**Vertical take-off observation aircraft: product brief**

**Who and why**
- We inspect power lines and pipelines far from runways, and build our own field equipment.
- We need an unmanned fixed-wing aircraft that takes off and lands vertically and carries a camera turret.

**Mission**
- Two hours in the air at 25 m/s or more
- Eight minutes of hover from full charge
- Turret of up to 4 kg with daylight and thermal cameras: endless pan, tilt from 15° up to straight down, 100°/s

**Mass and size**
- Aim for 50 kg; never above 75 kg at take-off
- Assembled span up to 4.4 m, to pass our field shelter's door
- Taken apart, it travels in our trailer: floor 3.3 × 2.2 m, 1.8 m high
- Two people make it ready in 30 minutes

**Loads and ground**
- 1.8 times its weight in hover; 2.5 times in cruise gusts and hard landings
- Stands on a 10° slope, with the cameras 150 mm clear of level ground
- Sun, light rain, −10 to +40 °C

**Supplies**
- Our trucks carry petrol and 50 V chargers. Nothing else is available on site.
- Fuel must stay apart from high currents. One action by hand must make all propellers safe.

**Volume and cost**
- 40 a year
- Build cost up to €60,000 each, cameras included; up to €50,000 for all tooling

**Shop and suppliers**
- Our workshop has welding, lathes, mills, a router, a laminating room and an electronics bench. Regular suppliers cast, mould, forge, print, form plastics, cut sheet, extrude and wind tube.

---

**Working mass and loads**

I size everything for 67.5 kg at take-off: an estimated 57 kg dry, 4.5 kg of harness and 6 kg of fuel. Four lift rotors then give 67.5 × 9.81 / 4 = 166 N each in hover, and 298 N at 1.8 g.

**Batteries to hover, petrol to travel**

Each rotor needs about 9.2 N m at 2,170 rpm, or 2.1 kW and 55 A. Hovering for two hours would take 220 A × 47 V × 2 h = 21 kWh. The two 22 Ah packs hold 1.9 kWh in 8 kg, so a pure multicopter would need some 85 kg of them. Tilting the rotors saves a propeller but leaves cruise electric: 3.3 kW for two hours is 6.6 kWh, or 27 kg of packs. A 120 cc petrol twin with generator, controller, ignition, pump and tank weighs about 5 kg, plus 6 kg of fuel. It drives a pusher and recharges the packs.

The engine gives 6.5 N m to the propeller and 1.4 to the generator in cruise, against 8 rated.

**Where four rotors fit**

The 1,067 mm rotors stand 925 mm off centre, so their tips pass about 200 mm from the hull. Rotors of 800 mm would need a third more power for the same thrust. The fins lean inward above the rear booms, so the rear motors hang below, with their blades 0.27 m or more off level ground. They pass the pusher's disc by about 80 mm.

The lift motors are rated 10 N m and 20 at peak; 1.8 g asks 16.5.

**One straight spar for wing and booms**

A swept spar would need a joint at the fuselage. I run a straight 6063 aluminium box, 70 × 50 × 1.5 mm, from boom to boom and let only the outer panels' spars follow the sweep.

- Hover at 1.8 g: 596 N a side, 795 mm outside the fuselage web, is 474 N m, or 83 MPa at the cable holes.
- Cruise at 2.5 g: about 770 N a side, 0.85 m outside the web, gives 115 MPa before the booms' weight relieves it. The alloy yields near 170.

The front arm is 0.8 mm aluminium sheet, rolled to a 112 mm rounded square and welded. At its root 298 N × 1.025 m over 10,090 mm³ is 30 MPa; its 44 mm flats would buckle near 80. A bonded 60 mm carbon tube carries the rear motor and tail.

**Wingtips as feet**

Four legs under the booms would each be about 0.4 m long and drag all through cruise. Instead the wingtips turn down to the ground and one strut stands under the belly. Laid out straight, the same tips would give a span of about 4.45 m, too wide for the shelter.

This makes landing the outer spar's worst case. Each tip carries about 110 N standing and 275 N at 2.5 g, 1.26 m along the spar: 347 N m, or 129 MPa in the 50 × 1.5 mm carbon tube. The strut, a 32 × 2 mm aluminium tube, sees 1,105 N at 15° from its axis: 80 MPa at the socket's mouth.

**Skins at forty aircraft a year**

Carbon sandwich is lighter, and we could laminate it. But each aircraft has 17 large skins, so that is 680 laminations a year, each with hours of handwork, and a mould for each shape. The cost aim decides for ASA sheet formed over raised tools: 1.5 mm on the fuselage shells, 1 mm on wing and fins. ASA also stands sunlight. Forming asks for draft, so the belly leans toward its centre seam, and the outer part of the deep wing root is a separate fairing.

Frames, decks and most ribs are laser-cut plywood; frames and decks locate each other by tenons, without a large jig. Sculpted pieces such as boom saddles, tails, tips, nose and cowl are laser-sintered PA12, which needs no tooling; saddles, tails and tips are split to fit the machine. Control surfaces are sawn from a hollow ASA profile. Turret housings and shafts are turned, because their bearing seats need it.

**Moving the surfaces**

At 30 m/s an aileron of 804 × 106 mm needs about 551 Pa × 0.085 m² × 0.106 m × 0.25 = 1.2 N m at full throw. Its servo gives 2 N m rated and 3.2 at peak, through equal 32 mm arms. The smaller ruddervators use the same servo with 22 mm arms.

**Turning the cameras**

Each turret axis has a direct-drive motor and thin ball bearings, so there is no gear play to blur the picture. A 4 kg turret with a 70 mm radius of gyration needs 0.41 N m to reach 120°/s in 0.1 s; the pan motor gives 0.42, and 1.2 at peak. A slip ring allows endless pan. The tilt motor moves only the nearly balanced head, with 0.25 N m. Four rubber dampers carry the turret.

**Petrol, plastic and current**

The 8 litre HDPE tank sits near the rotors' centre, so burning fuel hardly shifts the balance. It stands in a drained tray behind a frame without a window, whose cable and hose ways have grommets; batteries and switchgear lie ahead. Petrol attacks ASA, so the vents and the tray's drain spout stand on nylon plates and a nylon boss lines the filler's hole.

Lift leads run inside the box spar to blind-mating boom connectors. Each pack has its own fuse and contactor. Pulling one arming plug drops both contactors, stops the engine and shuts the fuel valve. It sits on the left side of the nose, 0.11 m behind the tip and about 0.35 m from the nearest blade. On the front hatch it would take an arm 0.6 m deep between the front rotors.

**Building it and taking it apart**

The skeleton is stacked on its tenons from the firewall forward, with tank and spar inside. The shells slide over the spar and are bonded. Engine, inner wings and boom saddles follow, then arms, tails, outer panels, strut and turret.

Arms, tails and outer panels come off with 14 screws, four of them thumb screws, and their connectors part by themselves. Batteries are reached through the front hatch, and the switchgear behind them once they are out. The engine is reached by taking off propeller, tailpipe and cowl.

**Against the brief**

*Mass.* The 50 kg aim is missed: about 57 kg dry, 61.5 with harness, partly the price of doing without laminates. All the ASA skins weigh only about 7 kg (2.1 m² at 1.5 mm and 3.6 m² at 1 mm), so laminating them would not close the gap. Does the buyer accept it? The 75 kg limit isn't surely met: a full 4 kg turret and its ballast raise the estimate of 67.5 to about 69.6, and every load by 3%. That leaves 7%, so the finished aircraft must be weighed.

*Endurance and speed.* To be tested. Cruise takes 4.0 kW; at 0.6 kg/kWh, 6 kg of fuel lasts 2.5 hours. Drag is estimated at 77 N at 30 m/s. Climb on the pusher is weak, an estimated 1.7 m/s.

*Hover.* Met by calculation with warm packs: 80% of 44 Ah at 220 A is 9.6 minutes. At −10 °C they give less; their capacity has to be measured there, and they may need warming before take-off.

*Turret.* Travel is met: endless pan, 20° up to straight down. The yoke's height lets the daylight camera see past the nose. Straight ahead, the first thing in its way is the altimeter's rear edge, 600 mm ahead of the tilt axis and about 213 mm above it. At 15° up the line of sight passes there at 32 + 600 × tan 15° = 193 mm, and the lens's 14 mm radius still fits between. With a yoke 40 mm shorter the edge would lie at 173 mm and block the camera above about 13°, short of the 15° asked. The drives are chosen for 120°/s; to be tested. The strut hides about 5° of the view aft. The mount is rated for 4 kg, but balance is tight: with the 2.95 kg turret the centre of gravity lies about 27 mm ahead of the rotors' centre, and I allow 30. A full 4 kg needs about 1 kg of ballast near the firewall.

*Span and trailer.* Span is met at 3.92 m. The largest piece is 2.92 × 2.01 m and fits the floor; racking the rest above it is to be tried. The inner wing stays on, which sets that width.

*Thirty minutes.* To be tested.

*Loads.* The box spar holds by calculation. The outer carbon tube's strength isn't shown yet: its maker must confirm 1.5 × 129 = 194 MPa, also beside the lock screw's hole. The nylon boom saddle is the weak spot: an estimated 35 MPa at one corner in a 2.5 g landing, against 48. Aircraft practice asks a factor of 1.5, so that corner must be thickened to bring it below 48 / 1.5 = 32 MPa; by how much has to be worked out. The thicker saddle needs a load test before it flies.

*Ground.* Met: it tips only beyond about 35°, and the camera head is 155 mm clear. One whip aerial and the pusher's blades reach lower, to about 130 mm.

*Weather.* To be tested. Rain can fall through the rear grille onto the generator's controller and the ignition module, so the grille needs a rain cover that still lets air out.

*Supplies and safety.* Supplies are partly missed: petrol and packs of 44 to 50 V suit the trucks, but oil for the two-stroke engine must be brought along. Can the trucks carry it? The single action is partly missed: the lift rotors have no brakes, so they coast to a stop once the arming plug is pulled. The speed controllers must brake them; whether they can with their supply cut is to be tested. Keeping fuel apart from high currents is partly missed: the lift leads cross the tank's bay for about 0.2 m, below its deck, before they enter the spar, the generator's leads run the whole length of the bay there, and the frame behind the tank is open toward the generator's controller. The filler's and vents' hoses also pass the batteries and switchgear, and the engine's fuel hose passes above the generator's controller. Filler and vents must move into the tank's bay, where room has to be found, the leads there and the engine's hose behind it each into a sealed duct, and the rear frame must be closed. The bay then needs air vents of its own, or petrol vapour gathers in it.

*Cost.* Not costed; both the build and the tooling must be priced before release. Formed skins, laser-cut plywood and printed nylon serve it.

**Petrol near current, hands near rotors**

The model that follows has none of the changes to petrol, brakes, saddle and grille yet. All four hold up its release.

design.py (build123d, millimetres) builds the pieces and their assembly, and ends with product, the parts list, where each made piece names the folder of its shop programs. Its other words: bodies: what moves as one, the first standing still; joins: how the copies of a body hold; joints: a tree, each at 0 in the pose drawn; loops: pins that close a linkage; cables: drawn only; order: each copy with the way it comes from, and how far; show: about six seconds of the product at work; yearly: how many are made in a year; spec: the ratings, loads, sizes and flows of such a product; drives: what moves each axis; tools: tool points with their payload; balances: it walks, flies, swims or balances. Part 1 of 6:

FILE: design.py
"""Fixed-wing VTOL observation aircraft: four lift rotors on two booms, a petrol pusher and a camera turret.

The airframe is drawn about its datum, the nose tip: x along the left wing, y aft, z up. STANCE sets it on its three feet.
"""
import math
from collections import defaultdict, namedtuple
from contextlib import contextmanager
from functools import cache, partial

from build123d import *
from build123d.topology import SkipClean

# ---- stance and walls
NOSE_HEIGHT, NOSE_UP = 652, 3
HULL_WALL, SKIN = 1.5, 1
PRINT_WALL, THIN_WALL, END_WALL = 1.5, 1.2, 3
THIN_PLY, PLY, THICK_PLY = 3, 4, 6
BOND, SLIP, SEAM = 0.08, 0.2, 0.5  # glue line, play of a mortise or a machined socket, gap round a hatch
GLUE_PLAY, PRINT_PLAY, BUSH_PLAY = 0.3, 0.4, 0.6  # across a bonded seat, a printed socket, and a printed bush that slides along a tube

# ---- fuselage: y, half width, top, bottom, height of the widest line
HULL = ((0, 0, 0, 0, 0), (25, 43, 45, -37, -3), (80, 85, 94, -80, -10), (180, 134, 146, -123, -24), (330, 173, 186, -158, -42), (520, 195, 205, -174, -55), (760, 206, 212, -178, -61),
        (1050, 210, 215, -178, -62), (1400, 208, 217, -175, -60), (1800, 198, 220, -170, -44), (2230, 182, 218, -157, -5), (2350, 171, 208, -144, 11), (2430, 147, 182, -117, 23), (2490, 100, 130, -68, 30))
KEEL_LEAN = 0.03  # draft of the belly toward the centre seam
NOSE_TIP, NOSE_END, COWL_START, COWL_END = 1.5, 230, 2230, 2490
NOSE_LIP = 14
Opening = namedtuple("Opening", "front rear low front_r rear_r")
FRONT_HATCH, REAR_HATCH, GRILLE = Opening(100, 1002, 24, 70, 100), Opening(1408, 1786, 120, 40, 40), Opening(1880, 2140, 200, 12, 12)
NOSE_SCREW = (150, 46)  # y, z of the hatch screws
SILLS = {"Front sill": (NOSE_END + NOSE_LIP + 1, 621, 8, 56, 56, ((335, 40), (557, 40))), "Middle sill": (627, 999, 8, 52, 116, ((738, 42), (945, 86))), "Rear sill": (1409, 1785, 104, 166, 166, ((1450, 150), (1750, 150))),
         "Grille sill": (1872, 2148, 193, 209, 209, ((1900, 206), (2120, 206)))}  # from, to, low, high in front and behind, screws
INLET, INLET_R = ((2035, 78), (2160, 28), (2160, 104)), 5
COWL_SLOT = (2360, 45, 22, 96)  # y, z, width, height
COWL_SCREWS, COWL_SCREW_Y, COWL_BOSS, COWL_RIM = (-40, 45, 135, 220), 2243, 7, (2260, 2.5)  # the rim's end and wall
GNSS_Y, BLADE_Y = (752, 1456), (388, 1645)
CAMERA_D, CAMERA_L, ALTIMETER_D, ALTIMETER_L, SENSOR_PITCH = 44, 58, 60, 22, 24
STUD, STUD_HOLE = 8, 8.2  # M8 bulkhead stud of every antenna and port

# ---- frames and decks
FRAME_Y = {"Nose frame": 248, "Bay frame": 624, "Hatch frame": 1002, "Front spar frame": 1402, "Rear spar frame": 1792, "Firewall": COWL_START - THICK_PLY / 2}
FRAME_RIM, DECK_Z, DECK_HALF, TANK_Z = 30, -100, 120, 6
TENON, FRONT_TENON_X, REAR_TENON_X = 24, 44, 84
KEEL_X, KEEL_LOW, KEEL_TENON_Z = 24, -168, -138
WEB_X, WEB_Z, WEB_TENON, WEB_TENON_Z, WEB_PAD = 130, (-90, 30), 56, -42, (130, 96)
BATTEN = 12  # square, behind the seam between the shells
BATTENS = {"Front keel": (246, 760, -1), "Middle keel": (850, 1154, -1), "Rear keel": (1220, 2224, -1), "Front spine": (1000, 1404, 1), "Middle spine": (1790, 1878, 1), "Rear spine": (2142, 2224, 1)}  # from, to, below or above
FRAME_WAY, HOSE_WAY = (78, -72, 40), (45, 160, 40)  # x, z, diameter of the ways through the spar frames
AIR_WAY, ENGINE_WAY, THROTTLE_WAY, FUEL_WAY = (118, 40, 56), (22, -82, 18), (60, 146), (0, 146)  # through the firewall
AIR_TUBE = (COWL_START - THICK_PLY - 4, 2310)  # from the scoop's duct to the cylinder's fins

# ---- wing: a section is (y of the leading edge, chord, thickness)
CAMBER, WING_Z, BLEND_R, BLEND_LIFT = 0.2, -30, 6, 0.2
BLEND = ((140, 985, 1030, 240), (185, 1045, 925, 186), (215, 1090, 848, 158), (255, 1148, 748, 128), (300, 1203, 663, 104), (345, 1243, 604, 92), (380, 1264, 578, 88))
FAIRING_X, FAIRING_BOND = 214, 0.18  # seam that fits the forming machine, and its glue line
ROOT_X, SADDLE_X, PANEL_X, PANEL_Y, PANEL_Z, DROOP, SWEEP = 380, 850, 1000, 1584, -42, 7, 26
PANEL_SPAN, PANEL_CHORD, PANEL_THICK = 805, 488, 68
Panel = namedtuple("Panel", "start end root tip camber hinge")  # hinge: how far it lies ahead of the trailing edge
INNER = Panel(ROOT_X + BOND, SADDLE_X - BOND, BLEND[-1][1:], (1520, 492, 70), CAMBER, 0)
OUTER = Panel(0.3, PANEL_SPAN, (0, PANEL_CHORD, PANEL_THICK), (PANEL_SPAN * math.tan(math.radians(SWEEP)), PANEL_CHORD, PANEL_THICK), CAMBER, 117)
SADDLE_SECTION = (925, -35, 1540, 508, 78)  # x, z and section midway across the boom
TIP_R, TIP_ROLL, TIP_END, SHOE_END = 115, 80, 385, 436
TIP = ((73, 2022, 498, 62), (146, 2115, 478, 52), (230, 2228, 405, 44), (310, 2365, 305, 37), (TIP_END, 2527, 183, 28), (SHOE_END, 2676, 60, 17))  # by the distance round the bend
TIP_SPLIT = 2341  # seam that fits the printer
PLUG = 12  # depth of the plugs inside the skins
BOX_W, BOX_H, BOX_WALL, BOX_R, BOX_Y, BOX_Z = 70, 50, 1.5, 3, 1612, -25.5  # the centre spar, bonded in from saddle to saddle
BOX_HALF, BOX_MITRE, BOX_WAY = 915, 50, 30
SPAR_D, SPAR_WALL, SPAR_Y, SPAR_Z, SPAR_IN, SPAR_OUT, SPAR_LOCK = 50, 1.5, 176, 6, 135, 32, 78
PIN_D, PIN_L, PANEL_PIN = 10, 24, (330, 4)
LOCK_HOLE, CONNECTOR_L, PANEL_MATE = 6.6, 22, -7
PANEL_WAY = (245, 6, 22)  # y, z, diameter of the cable way
INNER_RIBS, OUTER_RIBS = ("Root rib", "Second rib", "Middle rib", "Fourth rib", "Boom rib"), (50, 710, 5)  # first, last, bays
NOSE_TUBE, EDGE_TUBE, EDGE_WALL = 25, 12, 1  # bonded behind the seams between the skins

# ---- booms: y, half width, bottom, top
BOOM_X, SQUARENESS = 925, 0.325
ARM, ARM_R, ARM_WALL, ARM_START, ARM_Z, REAR_Z = 112, 34, 0.8, 575, -114, -56
SADDLE = ((1510, 58, -172, -56), (1565, 60, -173, -26), (1635, 62, -174, 5), (1735, 62, -171, 22), (1870, 61, -157, 23), (2060, 59, -130, 12), (2248, 58, -114, 2))
TAIL = ((2248, 58, -114, 2), (2500, 57, -114, 1), (2780, 55, -113, -2), (3000, 48, -108, -8), (3190, 39, -98, -17), (3280, 31, -89, -24), (3335, 17, -73, -38))
POD = ((378, 12, -133, -112), (388, 35, -156, -97), (408, 52, -174, -88), (442, 62, -183, -82), (485, 63, -182, -73), (530, 59, -174, -61), (ARM_START, 57, -171, -57))
SADDLE_SPLIT, TAIL_SPLITS = 1869, (2606, 2964)  # seams that fit the printer
SADDLE_WALL, SPIGOT, SPIGOT_WALL = 1.7, 20, 2
COUPLER_LONG, COUPLER_TAIL, COUPLER_SHORT, COUPLER_WALL = 150, 96, 88, 3
BOOM_TUBE_D, BOOM_TUBE_WALL, BOOM_TUBE_Z, BOOM_TUBE_ENDS = 60, 1.25, -50, (1774, 2804)  # bonded in the saddle; the tail slides on it
CELL_WALL, CELL_END, CELL_WEBS = 3, 1795, (885, 935)  # the closed cell that ties the outer spar's socket to the centre spar
BOOM_PLUG, BOOM_PLUG_L, TAIL_PLUG_Z = (44, 18), 30, -94.5
ARM_SCREWS, TAIL_SCREWS, COUPLER_SIDE_SCREWS, COUPLER_TOP_SCREWS = (-138, -84), (76, 66), (-138, -62, 76), (-84, 66)  # from the seam: at the sides, on top
POD_SPIGOT, POD_SCREW, POD_NOSE_Z, ARM_VENT = 34, 20, -122, (700, 12, 5)  # the vent's y, height above the middle, diameter
FRONT_ROTOR, REAR_ROTOR = (485, -92), (2785, -115)  # y, height of the motor's foot
MOUNT_W, MOUNT_L, MOUNT_H, MOUNT_WALL, MOUNT_SCREW_Y, MOUNT_SCREW_Z, MOUNT_SEAT, MOUNT_EYE = 80, 70, 25, 5, 22, 15, 45, 24
MOTOR_D, MOTOR_H, MOTOR_HUB, MOTOR_PCD, PROP_PCD = 135, 60, 22, 50, 30
PROP_D, PROP_HUB, PROP_ANGLE = 1067, 16, 10
ESC_L, ESC_W, ESC_H, ESC_HOLES, FRONT_ESC_Y, REAR_ESC_Y, ESC_WAY = 190, 58, 18, (14, 89), 735, 2495, (120, 25)

# ---- fins, along their own span from the boom
FIN_Z, FIN_LEAN = -30, 45
FIN = Panel(120, 690, (2694, 635, 46), (3398, 303, 26), 0, 100)
FIN_ROOT = ((0, 2350, 890, 70), (45, 2505, 772, 60), (85, 2620, 686, 51), (FIN.start, *FIN.root))
FIN_CAP = ((FIN.end, *FIN.tip), (703, 3418, 292, 23), (714, 3446, 268, 13))
FIN_SPAR_D, FIN_SPAR_AT, FIN_SPAR_ENDS, FIN_RIB = 16, 0.35, (50, 690), 430

# ---- control surfaces and their servos
SURFACE_WALL, HINGE_ROD, HINGE_BORE, HINGE_GAP, NOSE_GAP = 0.8, 4, 15, 0.5, 1.5
AILERON_ENDS, RUDDER_ENDS, AILERON_HORN, RUDDER_HORN = (64, 868), (64, 654), 270, 110
NOTCH_W, NOTCH_AT, MIDDLE_HINGE_W = 10, 6, 7  # a third hinge stands in a notch midway along each surface
PUSHROD, HORN, SHORT_HORN, BALL_W, HORN_T = 110, 32, 22, 6, 5
SERVO_L, SERVO_W, SERVO_UP, SERVO_DOWN, SERVO_AXIS, SERVO_EARS, SERVO_EAR_T, SERVO_HOLES, SERVO_BALL = 40.4, 20, 10, 26.7, 10.1, 54.5, 2.5, (49.5, 10), 19  # standard servo case
COVER, COVER_T, COVER_R, COVER_SCREWS = (90, 82), 2, 8, (78, 68)

# ---- strut
STRUT_TOP, STRUT_RAKE, STRUT_D, STRUT_WALL = (1206, -110), 12, 32, 2
SOCKET_D, SOCKET_L, SOCKET_BORE, SOCKET_FLATS, SOCKET_FLAT_L, SOCKET_BOLTS, SOCKET_PIN = 42, 135, 70, 36, 66, (10, 46), 120
DOUBLER, DOUBLER_AT, FITTED_HOLE = (150, 58), (1200, -137), 6.2
FOOT_D, FOOT_L = 34, 24

# ---- engine and fuel
THRUST_Z, ENGINE_MOUNTS, ENGINE_PCD, BUFFER_D, BUFFER_H, SHIELD_T, PLATE_T = 30, (110, 140), 80, 25, 20, 0.3, 4
ENGINE_Y = COWL_START + SHIELD_T + BUFFER_H + PLATE_T
ENGINE_L, THROTTLE, EXHAUST_Y, EXHAUST_Z, TAILPIPE_D, TAILPIPE_L = 270, (150, 88), 122, -85, 24, 58
PUSHER_D, PUSHER_HUB, PUSHER_PCD, PUSHER_ANGLE = 840, 30, 40, 42
TANK, TANK_R, TANK_WALL, TANK_Y, TANK_PORTS = (200, 320, 146), 30, 2.5, 1622, ((-45, -110), (-15, -110), (15, -110), (40, 110))  # filler, two vents, pickup
TRAY_Y, TRAY_W, TRAY_H, TRAY_WALL, TRAY_DRAIN, PUMP, PUMP_Y, PUMP_FOOT = (1407, 1785), 204, 24, 1, (-90, 1774), (96, 32, 35), 1433, 11
FEED_HOSE, FILL_HOSE, AIR_HOSE, BARB_L = (5, 8), (8, 12), (2.5, 4), 12  # bore, outside
BATTERY, BATTERY_Y, STRAP_W, STRAP_T, STRAP_Y = (90, 210, 115), 1000, 25, 1.5, 45

# ---- turret, about the point where its axes cross
TURRET_Y, TURRET_Z, PAN_ANGLE, TILT_ANGLE = 805, -349, -27, 44  # low enough to see past the nose at 15 degrees up
YOKE_R, YOKE_TOP, HEAD_R, HEAD_HALF, TURRET_GAP, TURRET_WALL, TURRET_HOLE = 109, 166, 106, 78, 1.5, 2.2, 80
HEAD_SPLIT, HEAD_SCREWS, HUB_X, HUB_D, CAP_D, PROCESSOR_Y = 42, (60, 168), 60, 62, 78, 88
WINDOWS, WINDOW_T = ((-0.33, -0.23, 84), (0.33, 0.23, 70), (0, 0.92, 34)), 2.5  # sideways and upward share of its direction, diameter
CAMERA_PLATE_Y, CAMERA_POSTS, CAMERA_SCREWS, THIN_PLATE = -16, (132, 104), 30, 3
CAMERAS, FINDER_AT, FINDER, FINDER_SCREWS, SENSOR_AT = ((-25, -22), (25, 31)), (35, 0), (24, 16, 45), 16, (25, -30)  # x, z on the camera plate
BEARING_D, BEARING_OD, BEARING_B, BEARING_PRESS, BEARING_PLAY = 30, 42, 7, 0.01, 0.024  # shaft k5, housing G6
STATOR_D, ROTOR_D, HOUSING_D, HOUSING_LIP, SHAFT_BORE = 50, 26, 56, 38.5, 21
Drive = namedtuple("Drive", "bearing rows stator stack shaft top foot foot_pcd flange flange_pcd spring")  # heights above the shaft's foot; then diameters, and the room for a wave washer
PAN, TILT = Drive(27, 2, 54, 14, 86, 98, 46, 37, 76, 66, 0), Drive(5, 1, 20, 8, 31, 35, 33, 14.5, 72, 64, 0)
IDLER = TILT._replace(spring=1.5)
DAMPER, TURRET_DAMPERS, SLIP_RING_PCD, FLANGE_T, FOOT_T, ENCODER_AT, BRIDGE = 15, 116, 34, 4, 4, 76, (46, 12)

# ---- electrics: width, length, height, cooling fins, then x, y of each copy on its deck
UNITS = {"Mission computer": (130, 100, 45, 9, ((0, 320),)), "Data radio": (70, 100, 25, 5, ((-52, 548), (52, 548))), "Turret controller": (44, 80, 20, 0, ((96, TURRET_Y),)), "Backup battery": (45, 110, 35, 0, ((-96, TURRET_Y),)),
         "Pack fuse": (70, 30, 28, 0, ((-58, 1143), (58, 1143))), "Contactor": (62, 50, 46, 0, ((-58, 1208), (58, 1208))), "Lift fuses": (38, 60, 28, 0, ((-99, 1310), (99, 1310))),
         "Generator controller": (110, 80, 35, 7, ((0, 1940),)), "Ignition module": (70, 45, 25, 0, ((0, 2070),))}
AUTOPILOT, AUTOPILOT_Y, AUTOPILOT_DAMPERS, UNIT_EDGE, UNIT_FOOT, UNIT_SOCKET, DECK_INSERT_D = (95, 45, 32), 432, (124, 64), 10, 3, 14, 5.5
BUS_Y, BUS_PITCH, BUS_BAR, BUS_STUDS, BUS_BLOCK, BUS_COVER = 1316, 36, (130, 20, 3), (-54, -18, 18, 54), 12, 14
BOARD, BOARD_Y, BOARD_HOLES, BOARD_ROW, BOARD_OUTLET, SPACER = (100, 220, 1.6), 680, (90, 180), 20, 41, 10
BOARD_RAILS = (-5, -4, -3, -2, -1, 0, 1, 4, 5)  # the rows that hold a converter; the inlets lie between flight and payload

STANCE = Pos(0, 0, NOSE_HEIGHT) * Rot(-NOSE_UP, 0, 0)
UP, DOWN, LEFT, RIGHT, AFT, AHEAD = Vector(0, 0, 1), Vector(0, 0, -1), Vector(1, 0, 0), Vector(-1, 0, 0), Vector(0, 1, 0), Vector(0, -1, 0)
ON_FLOOR = (Align.CENTER, Align.CENTER, Align.MIN)


# ======================================================================== geometry
def sin(a):
    return math.sin(math.radians(a))


def cos(a):
    return math.cos(math.radians(a))


def spot(at, z=UP, x=None):
    """A place whose z points out of the work; x is turned square to it."""
    z = Vector(z).normalized()
    x = Vector(x) if x is not None else LEFT if abs(z.X) < 0.9 else AFT
    return Location(Plane(Vector(at), x_dir=x - z * x.dot(z), z_dir=z))


def sided(place, side, flip="x"):
    """The same place on the other side if side is -1, for a piece that is mirrored or symmetric along its own axis flip."""
    if side > 0:
        return place
    p = Plane(place)
    origin, x, z = (Vector(-v.X, v.Y, v.Z) for v in (p.origin, p.x_dir, p.z_dir))
    return spot(origin, -z if flip == "z" else z, -x if flip == "x" else x)


def corners(w, h):
    return [(i * w / 2, k * h / 2) for i in (-1, 1) for k in (-1, 1)]


def circle_of(pcd, count, first=0):
    return [(pcd / 2 * cos(first + 360 * k / count), pcd / 2 * sin(first + 360 * k / count)) for k in range(count)]


def steps(a, b, count):
    return [a + (b - a) * k / count for k in range(count + 1)]


def solve(rising, low, high):
    for _ in range(36):
        middle = (low + high) / 2
        low, high = (middle, high) if rising(middle) < 0 else (low, middle)
    return low


def round_bar(place, d, low, high):
    return Solid.make_cylinder(d / 2, high - low, Plane(place * Pos(0, 0, low)))


def block(x=(-2500, 2500), y=(-500, 4500), z=(-900, 900)):
    return Solid.make_box(x[1] - x[0], y[1] - y[0], z[1] - z[0], Plane((x[0], y[0], z[0])))


def rounded_bar(place, w, h, r, low, high):
    with BuildPart() as bar:
        with BuildSketch(Plane(place).offset(low)):
            RectangleRounded(w, h, r)
        extrude(amount=high - low)
    return bar.part


def turned(outline):
    with BuildPart() as piece:
        with BuildSketch(Plane.XZ):
            Polygon(*outline, align=None)
        revolve(axis=Axis.Z)
    return piece.part


def mirrored(part):
    return part.mirror(Plane.YZ)


def hollowed(body, room, mouth):
    """A body less the room inside it, which opens in the flat face at mouth."""
    outer, inner = (min(shape.faces().filter_by(GeomType.PLANE), key=lambda face: face.distance_to(mouth)) for shape in (body, room))
    return Solid(Shell([*(face for face in (*body.faces(), *room.faces()) if not (face.is_same(outer) or face.is_same(inner))), *outer.cut(inner).faces()]))


@cache
def curvatures(rows):
    gaps = [b[0] - a[0] for a, b in zip(rows, rows[1:])]
    bend = [[0.0] * len(rows[0]) for _ in rows]
    for _ in range(40):
        for k in range(1, len(rows) - 1):
            g, h = gaps[k - 1], gaps[k]
            bend[k] = [(3 * ((c - b) / h - (b - a) / g) - (g * p + h * q) / 2) / (g + h) for a, b, c, p, q in zip(*rows[k - 1:k + 2], bend[k - 1], bend[k + 1])]
    return bend


@cache
def between(rows, at):
    """The row at any station, on a fair curve through the table."""
    k = max(i for i in range(len(rows) - 1) if rows[i][0] <= at or i == 0)
    gap = rows[k + 1][0] - rows[k][0]
    t = (at - rows[k][0]) / gap
    return [(1 - t) * a + t * b + gap * gap / 6 * (((1 - t) ** 3 - 1 + t) * p + (t ** 3 - t) * q) for a, b, p, q in zip(rows[k], rows[k + 1], *curvatures(rows)[k:k + 2])][1:]


# A surface is a function of a station s and an angle a round the section there.
def outward(surface, s, a):
    """The surface's normal, and that of its section's plane."""
    first, second, third = (surface(s, k) for k in (0, 90, -90))
    across = (second - first).cross(third - first).normalized()
    normal = (surface(s + 0.05, a) - surface(s - 0.05, a)).cross(surface(s, a + 0.05) - surface(s, a - 0.05)).normalized()
    flat = normal - across * normal.dot(across)
    return (normal if flat.dot(surface(s, a) - (second + third) / 2) > 0 else -normal), across


def grown(surface, s, a, by):
    """The point of the same section that lies a wall's thickness outside the surface (inside, if negative)."""
    if not by:
        return surface(s, a)
    normal, across = outward(surface, s, a)
    lean = normal.dot(across)
    return surface(s, a) + (normal - across * lean) * (by / (1 - lean * lean))


def spline(points, closed=False):
    return Edge.make_spline(points, periodic=closed, parameters=list(range(len(points) + closed)))


def outline(*runs):
    """A closed wire: a spline through each run of points, and straight lines from one run to the next."""
    edges = []
    for run, after in zip(runs, (*runs[1:], runs[0])):
        edges += [spline(run)] if len(run) > 1 else []
        edges += [Edge.make_line(run[-1], after[0])] if (run[-1] - after[0]).length > 1e-6 else []
    return Wire(edges)


def lofted(surface, stations, angles, by=0):
    return Solid.make_loft([Wire([spline([grown(surface, s, a, by) for a in angles], True)]) for s in stations])


def arcs(points):
    """Edges through a run of points, three to an arc."""
    return [Edge.make_three_point_arc(*points[k:k + 3]) for k in range(0, len(points) - 2, 2)]


def arc_face(*runs):
    edges = []
    for run, after in zip(runs, (*runs[1:], runs[0])):
        edges += arcs(run) + ([Edge.make_line(run[-1], after[0])] if math.dist(run[-1], after[0]) > 1e-6 else [])
    face = Face(Wire(edges))
    return face if face.normal_at().Z > 0 else -face


# ---- the fuselage's surface
HULL_ROWS = tuple((math.sqrt(y), *row) for y, *row in HULL)
HULL_ANGLES = steps(-90, 90, 16)


def hull(y, a):
    half, top, low, widest = between(HULL_ROWS, math.sqrt(y))
    c, s = cos(a), sin(a)
    return Vector(half * c, y, widest + ((top - low) / 2 - KEEL_LEAN * half * abs(c) * (1 - s) / 2) * s + ((top + low) / 2 - widest) * s * s)


def hull_angle(y, z):
    return solve(lambda a: hull(y, a).Z - z, -90, 90)


def hull_stations(front, rear, count):
    return [s * s for s in steps(math.sqrt(front), math.sqrt(rear), count)]


def on_hull(y, a, sunk=0):
    """A place on the skin, z out of it and y aft."""
    normal = outward(hull, y, a)[0]
    return spot(hull(y, a) - normal * sunk, normal, AFT.cross(normal))


def hull_side(y, by, seam=0):
    points = [grown(hull, y, a, by) for a in HULL_ANGLES]
    return [Vector(seam, y, points[0].Z), *points[1:-1], Vector(seam, y, points[-1].Z)]


def hull_body(stations, by=0):
    sides = [hull_side(y, by) for y in stations]
    return Solid.make_loft([outline(side, [Vector(-p.X, p.Y, p.Z) for p in side[::-1]]) for side in sides])


def hull_patch(stations, angles, outer, inner):
    """A piece of wall between two depths; angles gives the section's angles at each station."""
    return Solid.make_loft([outline([grown(hull, y, a, outer) for a in angles(y)], [grown(hull, y, a, inner) for a in angles(y)[::-1]]) for y in stations])


# ---- aerofoils: the angle runs from the leading edge over the top; each surface is the inside of its skin
FOIL_ANGLES = [a - 17 * sin(2 * a) + 11 * sin(a) for a in steps(0, 360, 32)[:-1]]
BOOM_ANGLES = steps(-54, 306, 20)[:-1]


def foil(section, a, camber, slim=0):
    front, chord, thick = section
    u = (1 - cos(a)) / 2
    return Vector(0, front + 2 * slim + (chord - 10 * slim) * u, (thick - 2 * slim) * sin(a) * (0.706 - 0.536 * u) * (1 + camber * sin(a)))


def foil_height(section, y, face, camber=CAMBER):
    return foil(section, face * math.degrees(math.acos(1 - 2 * (y - section[0]) / section[1])), camber).Z


def rolled(point, x, z, roll):
    return Vector(x + point.Z * sin(roll), point.Y, z + point.Z * cos(roll))


def section_of(panel, s):
    share = (s - panel.start) / (panel.end - panel.start)
    return [p + (q - p) * share for p, q in zip(panel.root, panel.tip)]


def blend(x, a):
    return rolled(foil(between(BLEND, x), a, CAMBER), x, WING_Z, 0)


def stub(s, a, slim=0):
    x, z, *section = between(((SADDLE_X, SADDLE_X, WING_Z, *INNER.tip), (SADDLE_SECTION[0], *SADDLE_SECTION), (PANEL_X, PANEL_X, PANEL_Z, PANEL_Y, PANEL_CHORD, PANEL_THICK)), s)
    return rolled(foil(section, a, CAMBER, slim), x, z, DROOP * (s - SADDLE_X) / (PANEL_X - SADDLE_X))


def tip_line(s):
    """x, z and roll of the wingtip's chord, s along its bend."""
    roll = min(DROOP + math.degrees(s / TIP_R), TIP_ROLL)
    straight = s - math.radians(roll - DROOP) * TIP_R
    return (PANEL_X + PANEL_SPAN * cos(DROOP) + TIP_R * (sin(roll) - sin(DROOP)) + straight * cos(roll),
            PANEL_Z - PANEL_SPAN * sin(DROOP) + TIP_R * (cos(roll) - cos(DROOP)) - straight * sin(roll), roll)


def tip(s, a, slim=0):
    section = between(((0, PANEL_Y + OUTER.tip[0], PANEL_CHORD, PANEL_THICK), *TIP), s)
    return rolled(foil(section, a, CAMBER * math.exp(-s / TIP_R), slim), *tip_line(s))


def fin_part(rows, s, a, slim=0):
    return rolled(foil(between(rows, s), a, 0, slim), s, 0, 0)


def boom(rows, y, a, full=SQUARENESS):
    half, low, top = between(rows, y)
    return Vector(half * cos(a) * (1 + full * sin(a) ** 2), y, (top + low) / 2 + (top - low) / 2 * sin(a) * (1 + full * cos(a) ** 2))


def pod(y, a):
    rows = tuple((math.sqrt(row[0] - POD[0][0] + 1), *row[1:]) for row in POD)
    point = boom(rows, math.sqrt(y - POD[0][0] + 1), a, SQUARENESS * (y - POD[0][0]) / (ARM_START - POD[0][0]))
    return Vector(point.X, y, point.Z)


# ---- panels with a hinged trailing edge
Hinge = namedtuple("Hinge", "place r chord drop sweep")


@cache
def hinge_of(panel):
    """The hinge line in its panel (z along it, x aft, y up), with the nose radius, chord and trailing-edge drop of the surface on it."""
    y = panel.root[0] + panel.root[1] - panel.hinge
    top, low = (foil_height(panel.root, y, face, panel.camber) for face in (1, -1))
    sweep = math.degrees(math.atan2(sum(panel.tip[:2]) - sum(panel.root[:2]), panel.end - panel.start))
    return Hinge(spot((panel.start, y, (top + low) / 2), (cos(sweep), sin(sweep), 0), (-sin(sweep), cos(sweep), 0)), round((top - low) / 2 + SKIN, 1), round(panel.hinge * cos(sweep) + SKIN), (top + low) / 2, sweep)


def panel_skin(panel, s, a, back=None):
    """The angle 180 is the skin's rear edge: the trailing edge, or the lip over the surface's nose."""
    if back is None:
        back = panel.hinge and panel.hinge + hinge_of(panel).r / 2 / cos(hinge_of(panel).sweep)
    root, end = (foil(section, a * math.acos(2 * back / section[1] - 1) / math.pi, panel.camber) for section in (panel.root, panel.tip))
    return root + (end - root) * ((s - panel.start) / (panel.end - panel.start)) + Vector(s, 0, 0)


def panel_side(panel, s, face, by, back=None):
    angles = [a - 17 * sin(2 * a) + 11 * sin(a) for a in steps(0, 180, 20)] if not panel.hinge else [a - 30 * sin(a) for a in steps(0, 180, 16)]
    return [grown(partial(panel_skin, panel, back=back), s, face * a, by) for a in angles]


def web_line(panel):
    """How far the front face of the rear web lies ahead of the hinge."""
    return hinge_of(panel).r + NOSE_GAP + PLY


def panel_core(panel, start, end, by=-BOND):
    """The room between the skins, from the leading edge back to the rear web."""
    back = panel.hinge + (web_line(panel) - by) / cos(hinge_of(panel).sweep)
    return Solid.make_loft([outline(panel_side(panel, s, 1, by, back)[::-1] + panel_side(panel, s, -1, by, back)[1:]) for s in (start, end)], True)


def panel_height(panel, along, ahead, face):
    """The height of a skin's inside above the hinge line, at a place measured from that line."""
    at = (hinge_of(panel).place * Pos(-ahead, 0, along)).position
    surface = partial(panel_skin, panel)
    return surface(at.X, face * solve(lambda a: surface(at.X, a).Y - at.Y, 0, 180)).Z - hinge_of(panel).drop


@cache
def edge_tube(panel, d, way):
    """Root and tip of the axis of a tube that lies in the leading edge (way 1) or the trailing edge (-1), against both skins."""
    r, edge = d / 2 + BOND, 90 - 90 * way
    stretch = (panel_skin(panel, panel.end, edge) - panel_skin(panel, panel.start, edge)).length / (panel.end - panel.start)

    def centre(s):
        rim = [(way * p.Y, p.Z) for a in steps(0, 50, 100) for face in (1, -1) for p in [panel_skin(panel, s, face * (edge + way * a))]]
        depth = lambda z: max(y + stretch * math.sqrt(r * r - (v - z) ** 2) for y, v in rim if abs(v - z) < r)
        z = min(steps(-3, 3, 60), key=depth)
        return Vector(s, way * depth(z), z)
    return centre(panel.start), centre(panel.end)


def edge_tube_place(panel, d, way):
    """Its middle, and its length between the ends of the panel or the plugs in them."""
    root, end = edge_tube(panel, d, way)
    lean = (end - root).normalized()
    return spot((root + end) / 2, lean), math.floor((panel.end - panel.start - 2 * PLUG * bool(panel.hinge) - d * abs(lean.Y)) / lean.X) - 2


Linkage = namedtuple("Linkage", "bay servo arm rod horn")


def linkage(along, axis, slope=0, reach=HORN):
    """Places of a servo whose axis lies at axis, and of its parallelogram, about a hinge at the origin."""
    axis, line = Vector(*axis, along), Vector(-axis[0], -axis[1], 0).normalized()
    aft, arm = Vector(cos(slope), sin(slope), 0), Vector(line.Y, -line.X, 0)
    out = Vector(aft.Y, -aft.X, 0)
    middle = axis + out * (SERVO_W / 2 + COVER_T + SLIP) + aft * (SERVO_AXIS - SERVO_L / 2) - UP * SERVO_BALL
    return Linkage(spot(middle, out, aft), spot(axis - UP * SERVO_BALL, UP, aft), spot(axis - UP * SERVO_BALL, UP, -line), spot(axis + arm * reach, UP, line), arm * reach)


@cache
def servo_of(panel):
    along, depth = AILERON_HORN if panel is OUTER else RUDDER_HORN, SERVO_W / 2 + COVER_T + SLIP - SKIN
    rise = lambda ahead: panel_height(panel, along - SERVO_BALL, ahead, -1)
    ahead = solve(lambda d: math.hypot(d, rise(d) + depth) - PUSHROD, 50, PUSHROD)
    return linkage(along, (-ahead, rise(ahead) + depth), math.degrees(math.atan2(rise(ahead - 20) - rise(ahead + 40), 60)), HORN if panel is OUTER else SHORT_HORN)


# ---- places that several pieces share
PANEL_PLACE = Pos(PANEL_X, PANEL_Y, PANEL_Z) * Rot(0, DROOP, 0)
FIN_PLACE = Pos(0, 0, FIN_Z) * Rot(0, -FIN_LEAN, 0)  # on the right boom
SWEPT = Vector(cos(SWEEP), sin(SWEEP), 0)
SPAR = spot((0, SPAR_Y, SPAR_Z), SWEPT, (-sin(DROOP), 0, cos(DROOP)))
PANEL_PIN_PLACE, PANEL_WAY_PLACE = spot((0, *PANEL_PIN), SWEPT), spot((0, *PANEL_WAY[:2]), SWEPT)
SPAR_LOCK_AT = (PANEL_PLACE * SPAR * Pos(0, 0, -SPAR_LOCK)).position
SPAR_LOCK_SEAT = Pos(SPAR_LOCK_AT.X, SPAR_LOCK_AT.Y, math.ceil(between(SADDLE, SPAR_LOCK_AT.Y)[2]) + 2)
TAIL_LOCK_SEAT = Pos(BOOM_X, TAIL[0][0] + COUPLER_TOP_SCREWS[0], math.ceil(between(SADDLE, TAIL[0][0] + COUPLER_TOP_SCREWS[0])[2]) + 2)
FIN_SPAR_LINE = [Vector(s, section_of(FIN, s)[0] + FIN_SPAR_AT * section_of(FIN, s)[1], 0) for s in FIN_SPAR_ENDS]
FIN_SPAR, FIN_SPAR_L = spot(FIN_SPAR_LINE[0], FIN_SPAR_LINE[1] - FIN_SPAR_LINE[0]), round((FIN_SPAR_LINE[1] - FIN_SPAR_LINE[0]).length)
PANEL_MATE_PLACE = PANEL_PLACE * PANEL_WAY_PLACE * Pos(0, 0, PANEL_MATE)
ARM_MATE, TAIL_MATE = spot((0, SADDLE[0][0] - COUPLER_LONG, ARM_Z), AHEAD), spot((0, TAIL[0][0] - COUPLER_TAIL - 0.3, TAIL_PLUG_Z), AFT)  # z runs from the live socket to the plug
BOX_WAYS = [spot((k * FRAME_WAY[0], BOX_Y - BOX_W / 2, BOX_Z), AHEAD) for k in (1, -1)]
RIB_X = dict(zip(INNER_RIBS, steps(INNER.start + THIN_PLY / 2, INNER.end - THIN_PLY / 2, len(INNER_RIBS) - 1)))
FIN_WAY, TAIL_WAY = spot((FIN.start, 3075, 0), LEFT), (-41, -66)  # for the servo's lead; x, z beside the boom's tube
FRONT_MOUNT, REAR_MOUNT = spot((0, *FRONT_ROTOR)), spot((0, *REAR_ROTOR), DOWN)
FRONT_ESC, REAR_ESC = spot((0, FRONT_ESC_Y, ARM_Z + ARM / 2)), spot((0, REAR_ESC_Y, REAR_ROTOR[1]), DOWN)
POD_NOSE = spot((0, POD[0][0], POD_NOSE_Z), AHEAD)  # a screw closes the hole that the powder leaves by
MOUNT_SCREWS = [spot((x, y, -MOUNT_SCREW_Z), (x, 0, 0)) for x, y in corners(2 * MOUNT_SEAT, 2 * MOUNT_SCREW_Y)]
STRUT_PLACE = spot((0, *STRUT_TOP), (0, -sin(STRUT_RAKE), -cos(STRUT_RAKE)))
STRUT_REACH = ((STANCE * STRUT_PLACE).position.Z - FOOT_D / 2) / cos(STRUT_RAKE + NOSE_UP)  # down to the centre of the foot's ball
STRUT_L = STRUT_REACH - FOOT_L - (SOCKET_L - SOCKET_BORE)
NOSE_CAMERAS = (spot((0, 24, 56), AHEAD), spot((0, 54, -68), (0, -cos(35), -sin(35))))
ALTIMETER = on_hull(180, -90, -5)
NAV_LIGHT = spot(tip(108, 58), outward(tip, 108, 58)[0])
SHOE_SCREW = spot((tip_line(TIP_END)[0], TIP[-2][1] + 110, tip_line(TIP_END)[1]), (cos(TIP_ROLL), 0, -sin(TIP_ROLL)), AFT)
KILL_SWITCH, ARMING = on_hull(1908, 90, -1), on_hull(110, 0, -1)  # each on a flat boss; the arming plug is reached from ahead
# what passes through the shells (y, angle as on the left one); on the right shell it lies at 180 less the angle
ROD_ANTENNAS, STATIC_PORT = ((361, -45), (477, -48)), (1058, 24)
SIDE_SENSOR, BREATHER, BELLY_BLADE, ELBOW_AERIAL = (1110, 47), (2165, 81), (590, -83), (1525, 77)
VENTS, VENT = ((1240, 102), (1295, 102), (1300, 146)), (8, 24)  # y, z of the slits on the left; width and height
WHIP, STUB_AERIAL, FUEL_VENTS, DRAINS = (1640, -66), (1270, -56), ((1110, 51), (1300, 53)), ((1765, -60), (1950, -70), (1200, -66))
VENT_PLATES, VENT_NECK, VENT_SCREWS = ((46, 46), (30, 170)), 16, 75  # nylon between the petrol and the shell
DRAIN_PLATE, DRAIN_SEAT = (46, 46), -4  # the same for the tray's drain, the first of the drains
FILLER, FILLER_STUD, FILLER_NECK = (815, 14), 16, 32


def vent_screws():
    return [on_hull(FUEL_VENTS[1][0] + k * VENT_SCREWS, FUEL_VENTS[1][1]) for k in (-1, 1)]


def shell_holes(side):
    """Place, diameter and depth of each hole that is drilled in a shell, drawn on the left one."""
    studs = (*ROD_ANTENNAS, STATIC_PORT, *((SIDE_SENSOR, BREATHER, BELLY_BLADE) if side > 0 else (WHIP, STUB_AERIAL, *DRAINS[1:])))
    others = [] if side > 0 else [(on_hull(*FILLER), FILLER_NECK), *((on_hull(*at), VENT_NECK) for at in (*FUEL_VENTS, DRAINS[0])), *((at, 4.5) for at in vent_screws())]
    return [*((on_hull(*at), STUD_HOLE, 5) for at in studs), *((at, d, 5) for at, d in others), (on_hull(TURRET_Y, -90), TURRET_HOLE, 10), (STRUT_PLACE * Pos(0, 0, 69), SOCKET_D + 2, 14)]


def hatch_screws(hatch):
    """Their heads' places on the left side."""
    rows = {FRONT_HATCH: (NOSE_SCREW, *SILLS["Front sill"][5], *SILLS["Middle sill"][5]), REAR_HATCH: SILLS["Rear sill"][5], GRILLE: SILLS["Grille sill"][5]}[hatch]
    return [on_hull(y, hull_angle(y, z)) for y, z in rows]


def hatch_holes(hatch):
    k = hatch is REAR_HATCH
    tops = [(GNSS_Y[k], 16), (BLADE_Y[k], STUD_HOLE)]
    return [*((sided(at, side), 4.5) for side in (1, -1) for at in hatch_screws(hatch)), *((on_hull(y, 90), d) for y, d in tops), *([(on_hull(*ELBOW_AERIAL), STUD_HOLE)] if k else [])]


def cowl_screws():
    return [spot(hull(COWL_SCREW_Y, a), outward(hull, COWL_SCREW_Y, a)[0].project_to_plane(Plane.XZ), AFT) for a in COWL_SCREWS]


def boom_screws(y, z, sides, top, reach):
    """Two screws at the sides of a boom and one on top, placed from the seam at y."""
    return [*(spot((k * reach, y + sides, z), (k, 0, 0)) for k in (1, -1)), *([Pos(0, y + top, z + reach)] if top else [])]


def ply_t(name):
    return THICK_PLY if name == "Firewall" else PLY


def bay_between(front, rear):
    return FRAME_Y[front] + ply_t(front) / 2, FRAME_Y[rear] - ply_t(rear) / 2


def unit_holes(width, length):
    across, along = width - 2 * UNIT_EDGE, length - 2 * UNIT_EDGE
    return corners(across, along) if min(width, length) > 60 else [(k * across / 2, 0) if width > length else (0, k * along / 2) for k in (-1, 1)]


def board_holes():
    return [*corners(*BOARD_HOLES), *corners(BOARD_HOLES[0], BOARD_HOLES[1] / 3)]


DECKS = dict(zip(("Nose deck", "Turret deck", "Battery deck", "Centre deck", "Rear deck"), zip(FRAME_Y, list(FRAME_Y)[1:])))
TURRET = Pos(0, TURRET_Y, TURRET_Z) * Rot(0, 0, PAN_ANGLE)
HEAD = TURRET * Rot(TILT_ANGLE, 0, 0)  # it looks along its own -y
PAN_FOOT = Pos(0, TURRET_Y, TURRET_Z + YOKE_TOP)
TILT_FEET = [spot((k * HUB_X, 0, 0), (k, 0, 0), UP) for k in (1, -1)]
WINDOW_PLACES = [spot((0, 0, 0), (x, -math.sqrt(1 - x * x - z * z), z)) * Pos(0, 0, math.sqrt(HEAD_R ** 2 - (d / 2 + 2) ** 2)) for x, z, d in WINDOWS]
ENGINE = Pos(0, ENGINE_Y, THRUST_Z)
TAILPIPE = ENGINE * spot((0, EXHAUST_Y, EXHAUST_Z - 36), DOWN)
THROTTLE_PLACE, THROTTLE_LINKAGE = spot((-28, *THROTTLE), RIGHT, AFT), linkage(0, (-PUSHROD, 0))
BUS_BARS = [Pos(0, BUS_Y + k * BUS_PITCH / 2, DECK_Z + BUS_BLOCK) for k in (-1, 1)]  # plus, minus
BOARD_FOOT = Pos(0, BOARD_Y, DECK_Z) * Rot(0, 0, -90)  # its outlets lie ahead


def deck_screws(name):
    """x, y and diameter of the holes for a deck's inserts and screws."""
    spots = [(x + u, y + v, DECK_INSERT_D) for width, length, _, _, copies in UNITS.values() for x, y in copies for u, v in unit_holes(width, length)]
    spots += [(x, TURRET_Y + y, 4.5) for x, y in corners(TURRET_DAMPERS, TURRET_DAMPERS)] + [(x, AUTOPILOT_Y + y, 4.5) for x, y in corners(*AUTOPILOT_DAMPERS)]
    front, rear = bay_between(*DECKS[name])
    return [hole for hole in spots + [(y, BOARD_Y - x, 3.4) for x, y in board_holes()] if front < hole[1] < rear]


# ======================================================================== fuselage
SHELL_STATIONS = steps(NOSE_END + BOND, COWL_START, 24)
BLEND_STATIONS = steps(BLEND[0][0], 240, 3)
FAIRING_STATIONS = steps(FAIRING_X + FAIRING_BOND, ROOT_X, 5)


def opening_face(opening, gap=0):
    """A hatch's outline seen from the side, in y and z."""
    with BuildSketch() as sketch:
        with Locations((opening.front - gap, opening.low - gap)):
            Rectangle(opening.rear - opening.front + 2 * gap, 260, align=Align.MIN)
        fillet(sketch.vertices().group_by(Axis.Y)[0].sort_by(Axis.X)[0], opening.front_r + gap)
        fillet(sketch.vertices().group_by(Axis.Y)[0].sort_by(Axis.X)[-1], opening.rear_r + gap)
    return sketch.face()


def inlet_face(gap=0):
    with BuildSketch() as sketch:
        Polygon(*INLET, align=None)
        fillet(sketch.vertices(), INLET_R)
        if gap:
            offset(amount=gap)
    return sketch.face()


def through_side(face, low=-260, high=260):
    return Solid.extrude(Plane.YZ.offset(low) * face, Vector(high - low, 0, 0))


def hull_half(by):
    return Solid.make_loft([outline(hull_side(y, by, BOND)) for y in SHELL_STATIONS])


def blended(half, by, patches=5):
    """A half of the hull with the wing's root run into it, as far as the fairing's seam."""
    rims = [spline([grown(blend, x, a, BLEND_LIFT + HULL_WALL + by) for a in FOIL_ANGLES], True) for x in BLEND_STATIONS]
    body = half.fuse(Solid.make_loft([Wire([rim.trim(k / patches, (k + 1) / patches) for k in range(patches)]) for rim in rims]))
    crease = [edge for edge in body.edges() if BLEND[0][0] < edge.bounding_box().min.X and edge.bounding_box().max.X < FAIRING_X]
    return body.fillet(BLEND_R - by, crease)


@cache
def plain_shell():
    with BuildPart() as shell:
        add(blended(hull_half(0), 0))
        add([blended(hull_half(-HULL_WALL), -HULL_WALL), block(x=(FAIRING_X, ROOT_X))], mode=Mode.SUBTRACT)
        add([through_side(opening_face(opening, SEAM)) for opening in (FRONT_HATCH, REAR_HATCH, GRILLE)], mode=Mode.SUBTRACT)
        add(through_side(inlet_face()), mode=Mode.SUBTRACT)
    return shell.part


def vent_face():
    with BuildSketch() as slit:
        SlotOverall(VENT[1], VENT[0], rotation=90)
    return slit.face()


def drilled_shell(side):
    with BuildPart() as shell:
        add(plain_shell())
        add([round_bar(at, d, -depth, depth) for at, d, depth in shell_holes(side)], mode=Mode.SUBTRACT)
        if side > 0:
            add([through_side(Pos(*at) * vent_face(), 0) for at in VENTS], mode=Mode.SUBTRACT)
    return shell.part


def make_shell_left():
    return drilled_shell(1)


def make_shell_right():
    return mirrored(drilled_shell(-1))


def fairing_lift(x):
    """Its outside runs flush from the shell's to the wing skin's."""
    return (BLEND_LIFT + HULL_WALL - SKIN) * (ROOT_X - x) / (ROOT_X - FAIRING_X)


def fairing_body(by, stations=FAIRING_STATIONS):
    return lofted(lambda x, a: grown(blend, x, a, fairing_lift(x) + by), stations, FOIL_ANGLES)


@cache
def make_root_fairing_left():
    with BuildPart() as fairing:
        add(fairing_body(SKIN))
        add(fairing_body(0), mode=Mode.SUBTRACT)
    return fairing.part


def make_root_fairing_right():
    return mirrored(make_root_fairing_left())


def over_crown(z, y):
    low = hull_angle(y, z)
    return steps(low, 180 - low, 14)


def hatch_angles(hatch, y):
    return over_crown(hatch.low - 12, y)


def hatch_stations(hatch):
    return hull_stations(hatch.front - 4, hatch.rear + 4, 10 if hatch is FRONT_HATCH else 3)


def hatch_corner(end):
    """What is routed off a left corner of the front hatch, seen from above"""
    r, y = (FRONT_HATCH.front_r, FRONT_HATCH.front) if end < 0 else (FRONT_HATCH.rear_r, FRONT_HATCH.rear)
    inside = lambda y, z: grown(hull, y, solve(lambda a: grown(hull, y, a, -HULL_WALL).Z - z, -60, 89), -HULL_WALL).X
    corner = [(inside(*at), at[0]) for a in steps(4, 82, 6) for at in [(y - end * r * (1 - sin(a)), FRONT_HATCH.low + r * (1 - cos(a)))]]
    start, last = y - end * (r + 30), corner[-1][0] - 25
    return arc_face([(inside(start, FRONT_HATCH.low) + 4, start)], corner, [(last, y + 2 * end)], [(last, y + 50 * end)], [(corner[0][0] + 55, y + 50 * end)], [(corner[0][0] + 55, start)])


def hatch_panel(hatch):
    with BuildPart() as panel:
        add(hull_patch(hatch_stations(hatch), partial(hatch_angles, hatch), 0, -HULL_WALL))
        if hatch is FRONT_HATCH:
            add(block(y=hatch[:2], z=(hatch.low, 300)), mode=Mode.INTERSECT)
            add([Solid.extrude(face, UP * 200) for end in (-1, 1) for face in (hatch_corner(end), mirrored(hatch_corner(end)))], mode=Mode.SUBTRACT)
        else:
            add(through_side(opening_face(hatch)), mode=Mode.INTERSECT)
            add([hull_patch((y - 1.5, y + 1.5), partial(over_crown, 172), -1, -8) for y in (hatch.front + 12, hatch.rear - 12)])  # hoops
        add([round_bar(at, d, -4, 4) for at, d in hatch_holes(hatch)], mode=Mode.SUBTRACT)
    return panel.part


def make_front_hatch():
    return hatch_panel(FRONT_HATCH)


def make_rear_hatch():
    return hatch_panel(REAR_HATCH)


SILL_OUT, SILL_IN = -HULL_WALL - BOND, -HULL_WALL - 2
INSERT_SEAT = HULL_WALL + 0.2


@cache
def sill(name):
    """A ledge behind the hatch's edge, with bosses for its screws"""
    front, rear, low, high, rear_high, screws = SILLS[name]
    angles = lambda y: steps(hull_angle(y, low), hull_angle(y, high + (rear_high - high) * ((y - front) / (rear - front)) ** 2), 4)
    places = [on_hull(y, hull_angle(y, z)) for y, z in screws]
    with BuildPart() as ledge:
        add(hull_patch(steps(front + (PLY + 1) * (name == "Front sill"), rear, 5), angles, SILL_OUT, SILL_IN))
        add([round_bar(at, 12, -11, -2.5) for at in places])
        add([round_bar(at, 5, -12, 1) for at in places], mode=Mode.SUBTRACT)
    return ledge.part


def make_front_sill_left():
    return sill("Front sill")


def make_front_sill_right():
    return mirrored(sill("Front sill"))


def make_middle_sill_left():
    return sill("Middle sill")


def make_middle_sill_right():
    return mirrored(sill("Middle sill"))


def make_rear_sill_left():
    return sill("Rear sill")


def make_rear_sill_right():
    return mirrored(sill("Rear sill"))


def make_grille_sill_left():
    return sill("Grille sill")


def make_grille_sill_right():
    return mirrored(sill("Grille sill"))


PITOT_SEAT, ARMING_SEAT = 14, 4
SENSOR_SOCKETS = (*((at, CAMERA_D, CAMERA_L) for at in NOSE_CAMERAS), (ALTIMETER, ALTIMETER_D, ALTIMETER_L))


def make_nose():
    bosses = [sided(hatch_screws(FRONT_HATCH)[0], side) for side in (1, -1)]
    ledge = hull_patch(steps(NOSE_SCREW[0] - 30, NOSE_END - 12, 4), lambda y: steps(hull_angle(y, 8), hull_angle(y, 60), 4), SILL_OUT, SILL_IN)
    lip = steps(NOSE_END - 8, NOSE_END + NOSE_LIP, 2)
    with BuildPart() as room:
        add(hull_body(hull_stations(PITOT_SEAT, NOSE_END - BOND, 8), -PRINT_WALL - 0.2))
        add([round_bar(at, d + 5, -depth - END_WALL, 20) for at, d, depth in SENSOR_SOCKETS], mode=Mode.SUBTRACT)
    with BuildPart() as nose:
        add(hull_body(hull_stations(NOSE_TIP, NOSE_END - BOND, 10)))
        add(room.part, mode=Mode.SUBTRACT)
        add(hull_body(lip, SILL_OUT).cut(hull_body(lip, SILL_IN)))  # lip inside the shells
        add(through_side(opening_face(FRONT_HATCH, SEAM)), mode=Mode.SUBTRACT)
        add([ledge, ledge.mirror(Plane.YZ)])
        add([round_bar(at, 12, -11, -2.5) for at in bosses])
        add([round_bar(at, 5, -12, 1) for at in bosses], mode=Mode.SUBTRACT)
        add(round_bar(ARMING, 20, -ARMING_SEAT, 0))
        add(round_bar(ARMING, STUD_HOLE, -ARMING_SEAT - 1, 1), mode=Mode.SUBTRACT)
        add(round_bar(spot((0, 0, 0), AFT), STUD_HOLE, 0, PITOT_SEAT + 1), mode=Mode.SUBTRACT)
        for at, d, depth in SENSOR_SOCKETS:
            add(round_bar(at, d + 2 * SLIP, -depth, 25), mode=Mode.SUBTRACT)
            add([round_bar(at * Pos(x, 0), hole, -depth - 5, -depth + 1) for x, hole in ((0, 10), (-SENSOR_PITCH / 2, 3.4), (SENSOR_PITCH / 2, 3.4))], mode=Mode.SUBTRACT)
    return nose.part


COWL_STATIONS = steps(COWL_START + SEAM, COWL_END, 8)

def cowl_openings():
    """The slots where the cooling air leaves, and the hole round the tailpipe."""
    with BuildSketch() as slot:
        with Locations(COWL_SLOT[:2]):
            SlotOverall(COWL_SLOT[3], COWL_SLOT[2], rotation=90)
    return [through_side(slot.face()), round_bar(TAILPIPE, 2 * TAILPIPE_D, 0, 2 * TAILPIPE_L)]


def make_cowl():
    with BuildPart() as room:
        add(hull_body(COWL_STATIONS, -PRINT_WALL))
        add(block(y=(COWL_START, COWL_RIM[0])).cut(hull_body(COWL_STATIONS, -COWL_RIM[1])), mode=Mode.SUBTRACT)
        add([round_bar(at, 15, -COWL_BOSS, 5) for at in cowl_screws()], mode=Mode.SUBTRACT)
    with BuildPart() as cowl:
        add(hull_body(COWL_STATIONS))
        add(room.part, mode=Mode.SUBTRACT)
        with Locations(*cowl_screws()):
            CounterBoreHole(2.25, 4.3, 2.5, COWL_BOSS + 1)
        add(cowl_openings(), mode=Mode.SUBTRACT)
    return cowl.part


COWL_LUG = (COWL_SCREW_Y - COWL_START - SHIELD_T, 24, 16)


def make_cowl_lug():
    back, width, depth = COWL_LUG
    with BuildPart() as lug:
        add(block((-back, 9), (-width / 2, width / 2), (-depth, 0)))
        chamfer(lug.edges().filter_by(Axis.Y).group_by(Axis.X)[-1], 1)
        Hole(2.5, 9)
        with Locations(*(spot((-back, y, -depth / 2), RIGHT) for y in (-7, 7))):
            Hole(1.35, 12)
    return lug.part


def make_grille():
    """A screwed lid over the rear deck."""
    with BuildPart() as grille:
        add(hull_patch(hatch_stations(GRILLE), partial(hatch_angles, GRILLE), 0, -HULL_WALL))
        add(through_side(opening_face(GRILLE)), mode=Mode.INTERSECT)
        add(hull_patch(steps(GRILLE.front + 2, GRILLE.rear - 2, 3), partial(over_crown, SILLS["Grille sill"][3] + 0.5), -1, -3))  # deeper between the sills
        add([round_bar(sided(at, side), 4.5, -4, 4) for side in (1, -1) for at in hatch_screws(GRILLE)], mode=Mode.SUBTRACT)
        add(round_bar(KILL_SWITCH, 20, -6, 0))
        add(round_bar(KILL_SWITCH, STUD_HOLE, -8, 2), mode=Mode.SUBTRACT)
        with BuildSketch(Plane.XY.offset(GRILLE.low - 10)):
            with Locations((0, (GRILLE.front + GRILLE.rear) / 2 + 18)):
                with GridLocations(0, 12, 1, 16):
                    SlotOverall(86, 7)
        extrude(amount=40, mode=Mode.SUBTRACT)
    return grille.part


def air_duct(wall):
    """From the scoop's outlet to the firewall"""
    front, rear, (x, z, d) = INLET[1][0] + 4, COWL_START - THICK_PLY - BOND, AIR_WAY
    skin = lambda z: grown(hull, front, hull_angle(front, z), SILL_OUT - 0.5).X
    low, high, half = INLET[1][1] + 12 - wall, INLET[2][1] - 10 + wall, d / 2 + 1 + wall
    mouth = [(skin(low) - THIN_WALL + wall, front, low), (skin(high) - THIN_WALL + wall, front, high), (skin(high) - 27 - wall, front, high), (skin(low) - 27 - wall, front, low)]
    foot = lambda y: [(x + i * half, y, z + k * half) for i, k in ((1, -1), (1, 1), (-1, 1), (-1, -1))]
    return Solid.make_loft([Wire.make_polygon(ring_) for ring_ in ([(u, y - 6 * (not wall), v) for u, y, v in mouth], *([] if wall else [mouth]), foot(rear - 6), foot(rear - END_WALL * (not wall)))], True)


@cache
def make_scoop_left():
    """The ramp and walls behind a side inlet, and the duct that takes all its air to a cylinder."""
    front, rear = INLET[0][0], INLET[1][0]
    across = lambda y: steps(hull_angle(y, INLET[1][1] - 14), hull_angle(y, INLET[2][1] + 14), 5)
    ramp = lambda wall: Solid.make_loft([outline([grown(hull, y, a, SILL_OUT if wall else 1) for a in across(y)], [grown(hull, y, a, -3 - wall - 0.2 * max(y - front, 0)) for a in across(y)[::-1]]) for y in steps(front - 2, rear + 16, 3)])
    with BuildPart() as scoop:
        add(ramp(2))
        add(through_side(inlet_face(7), 0), mode=Mode.INTERSECT)
        add(ramp(0).intersect(through_side(inlet_face(), 0)), mode=Mode.SUBTRACT)
        add(air_duct(THIN_WALL))
        add([air_duct(0), round_bar(along_boom(COWL_START, *AIR_WAY[1::-1]), AIR_WAY[2] + GLUE_PLAY, -THICK_PLY - END_WALL - 1, 0)], mode=Mode.SUBTRACT)
    return scoop.part


def make_scoop_right():
    return mirrored(make_scoop_left())


GNSS_SEAT = 22


def gnss_pedestal(y):
    with BuildPart() as pedestal:
        add(turned([(24, -10), (36, -10), (36, 1), (32, 5), (30, GNSS_SEAT - 1), (29, GNSS_SEAT), (7, GNSS_SEAT), (7, GNSS_SEAT - END_WALL), (24, GNSS_SEAT - END_WALL)]))
        add(rounded_bar(Pos(), 76, 76, 8, -10, 1.5).cut(round_bar(Pos(), 48, -11, 2)))
        add(on_hull(y, 90).inverse() * hull_patch(steps(y - 45, y + 45, 2), lambda y: steps(70, 110, 6), BOND, -20), mode=Mode.SUBTRACT)
        with Locations(*((x, 0, GNSS_SEAT) for x in (-SENSOR_PITCH / 2, SENSOR_PITCH / 2))):
            Hole(1.7, 5)
    return pedestal.part


def make_front_pedestal():
    return gnss_pedestal(GNSS_Y[0])


def make_rear_pedestal():
    return gnss_pedestal(GNSS_Y[1])


def skin_patch(y, a, outer, inner, along=50, round_=14):
    """A piece of the hull between two depths, about a place on it."""
    return on_hull(y, a).inverse() * hull_patch(steps(y - along, y + along, 2), lambda y: steps(a - round_, a + round_, 6), outer, inner)


NECK_SEAT = -5


def vent_plate(k):
    """Bonded on the shell; the vent's nut clamps its neck, and not the shell."""
    (y, a), (width, length) = FUEL_VENTS[k], VENT_PLATES[k]
    with BuildPart() as plate_:
        add(rounded_bar(Pos(), width, length, 5, -8, PRINT_WALL))
        add(skin_patch(y, a, BOND, -12, length / 2 + 10), mode=Mode.SUBTRACT)
        add(round_bar(Pos(), VENT_NECK - GLUE_PLAY, NECK_SEAT, 1))
        add([round_bar(Pos(), STUD_HOLE, -9, 3), *(round_bar(on_hull(y, a).inverse() * at, 4.5, -9, 5) for at in vent_screws()[:2 * k])], mode=Mode.SUBTRACT)
    return plate_.part


def make_front_vent_plate():
    return mirrored(vent_plate(0))


def make_rear_vent_plate():
    return mirrored(vent_plate(1))


def make_drain_plate():
    with BuildPart() as plate_:
        add(rounded_bar(Pos(), *DRAIN_PLATE, 5, -8, PRINT_WALL))
        add(skin_patch(*DRAINS[0], BOND, -12), mode=Mode.SUBTRACT)
        add(round_bar(Pos(), VENT_NECK - GLUE_PLAY, DRAIN_SEAT, 1))
        add(round_bar(Pos(), STUD_HOLE, -9, 3), mode=Mode.SUBTRACT)
    return mirrored(plate_.part)


def make_filler_boss():
    """Bonded behind the shell; it lines the hole, and takes the filler's nut and the push of the coupling."""
    with BuildPart() as boss:
        add(skin_patch(*FILLER, SILL_OUT, SILL_IN))
        add(round_bar(Pos(), 62, -12, 0), mode=Mode.INTERSECT)
        add(on_hull(*FILLER).inverse() * block(z=(SILLS["Middle sill"][2] - 1, 100)), mode=Mode.SUBTRACT)
        add(round_bar(Pos(), FILLER_NECK - GLUE_PLAY, NECK_SEAT, 0))
        add(round_bar(Pos(), FILLER_STUD + SEAM, -9, 1), mode=Mode.SUBTRACT)
    return mirrored(boss.part)


# ======================================================================== wing
def half_skin(panel, face):
    """One formed skin, from the leading edge to its rear edge, with the servo's window in a lower one."""
    ends = [outline(panel_side(panel, s, face, SKIN), panel_side(panel, s, face, 0)[::-1]) for s in (panel.start + BOND, panel.end - BOND)]
    with BuildPart() as skin:
        add(Solid.make_loft(ends, True))
        add(block(z=(-BOND - 1, BOND) if face > 0 else (-BOND, BOND + 1)), mode=Mode.SUBTRACT)
        if panel.hinge and face < 0:
            add(bay_window(panel), mode=Mode.SUBTRACT)
    return skin.part


def window_place(panel):
    """It is routed square to the panel."""
    bay = Plane(hinge_of(panel).place * servo_of(panel).bay)
    return spot(bay.origin, DOWN, bay.x_dir)


def bay_window(panel):
    return rounded_bar(window_place(panel), COVER[0] + 2 * SEAM, COVER[1] + 2 * SEAM, COVER_R + SEAM, -12, 12)


@cache
def make_inner_top_skin_left():
    return half_skin(INNER, 1)


def make_inner_top_skin_right():
    return mirrored(make_inner_top_skin_left())


@cache
def make_inner_bottom_skin_left():
    return half_skin(INNER, -1)


def make_inner_bottom_skin_right():
    return mirrored(make_inner_bottom_skin_left())
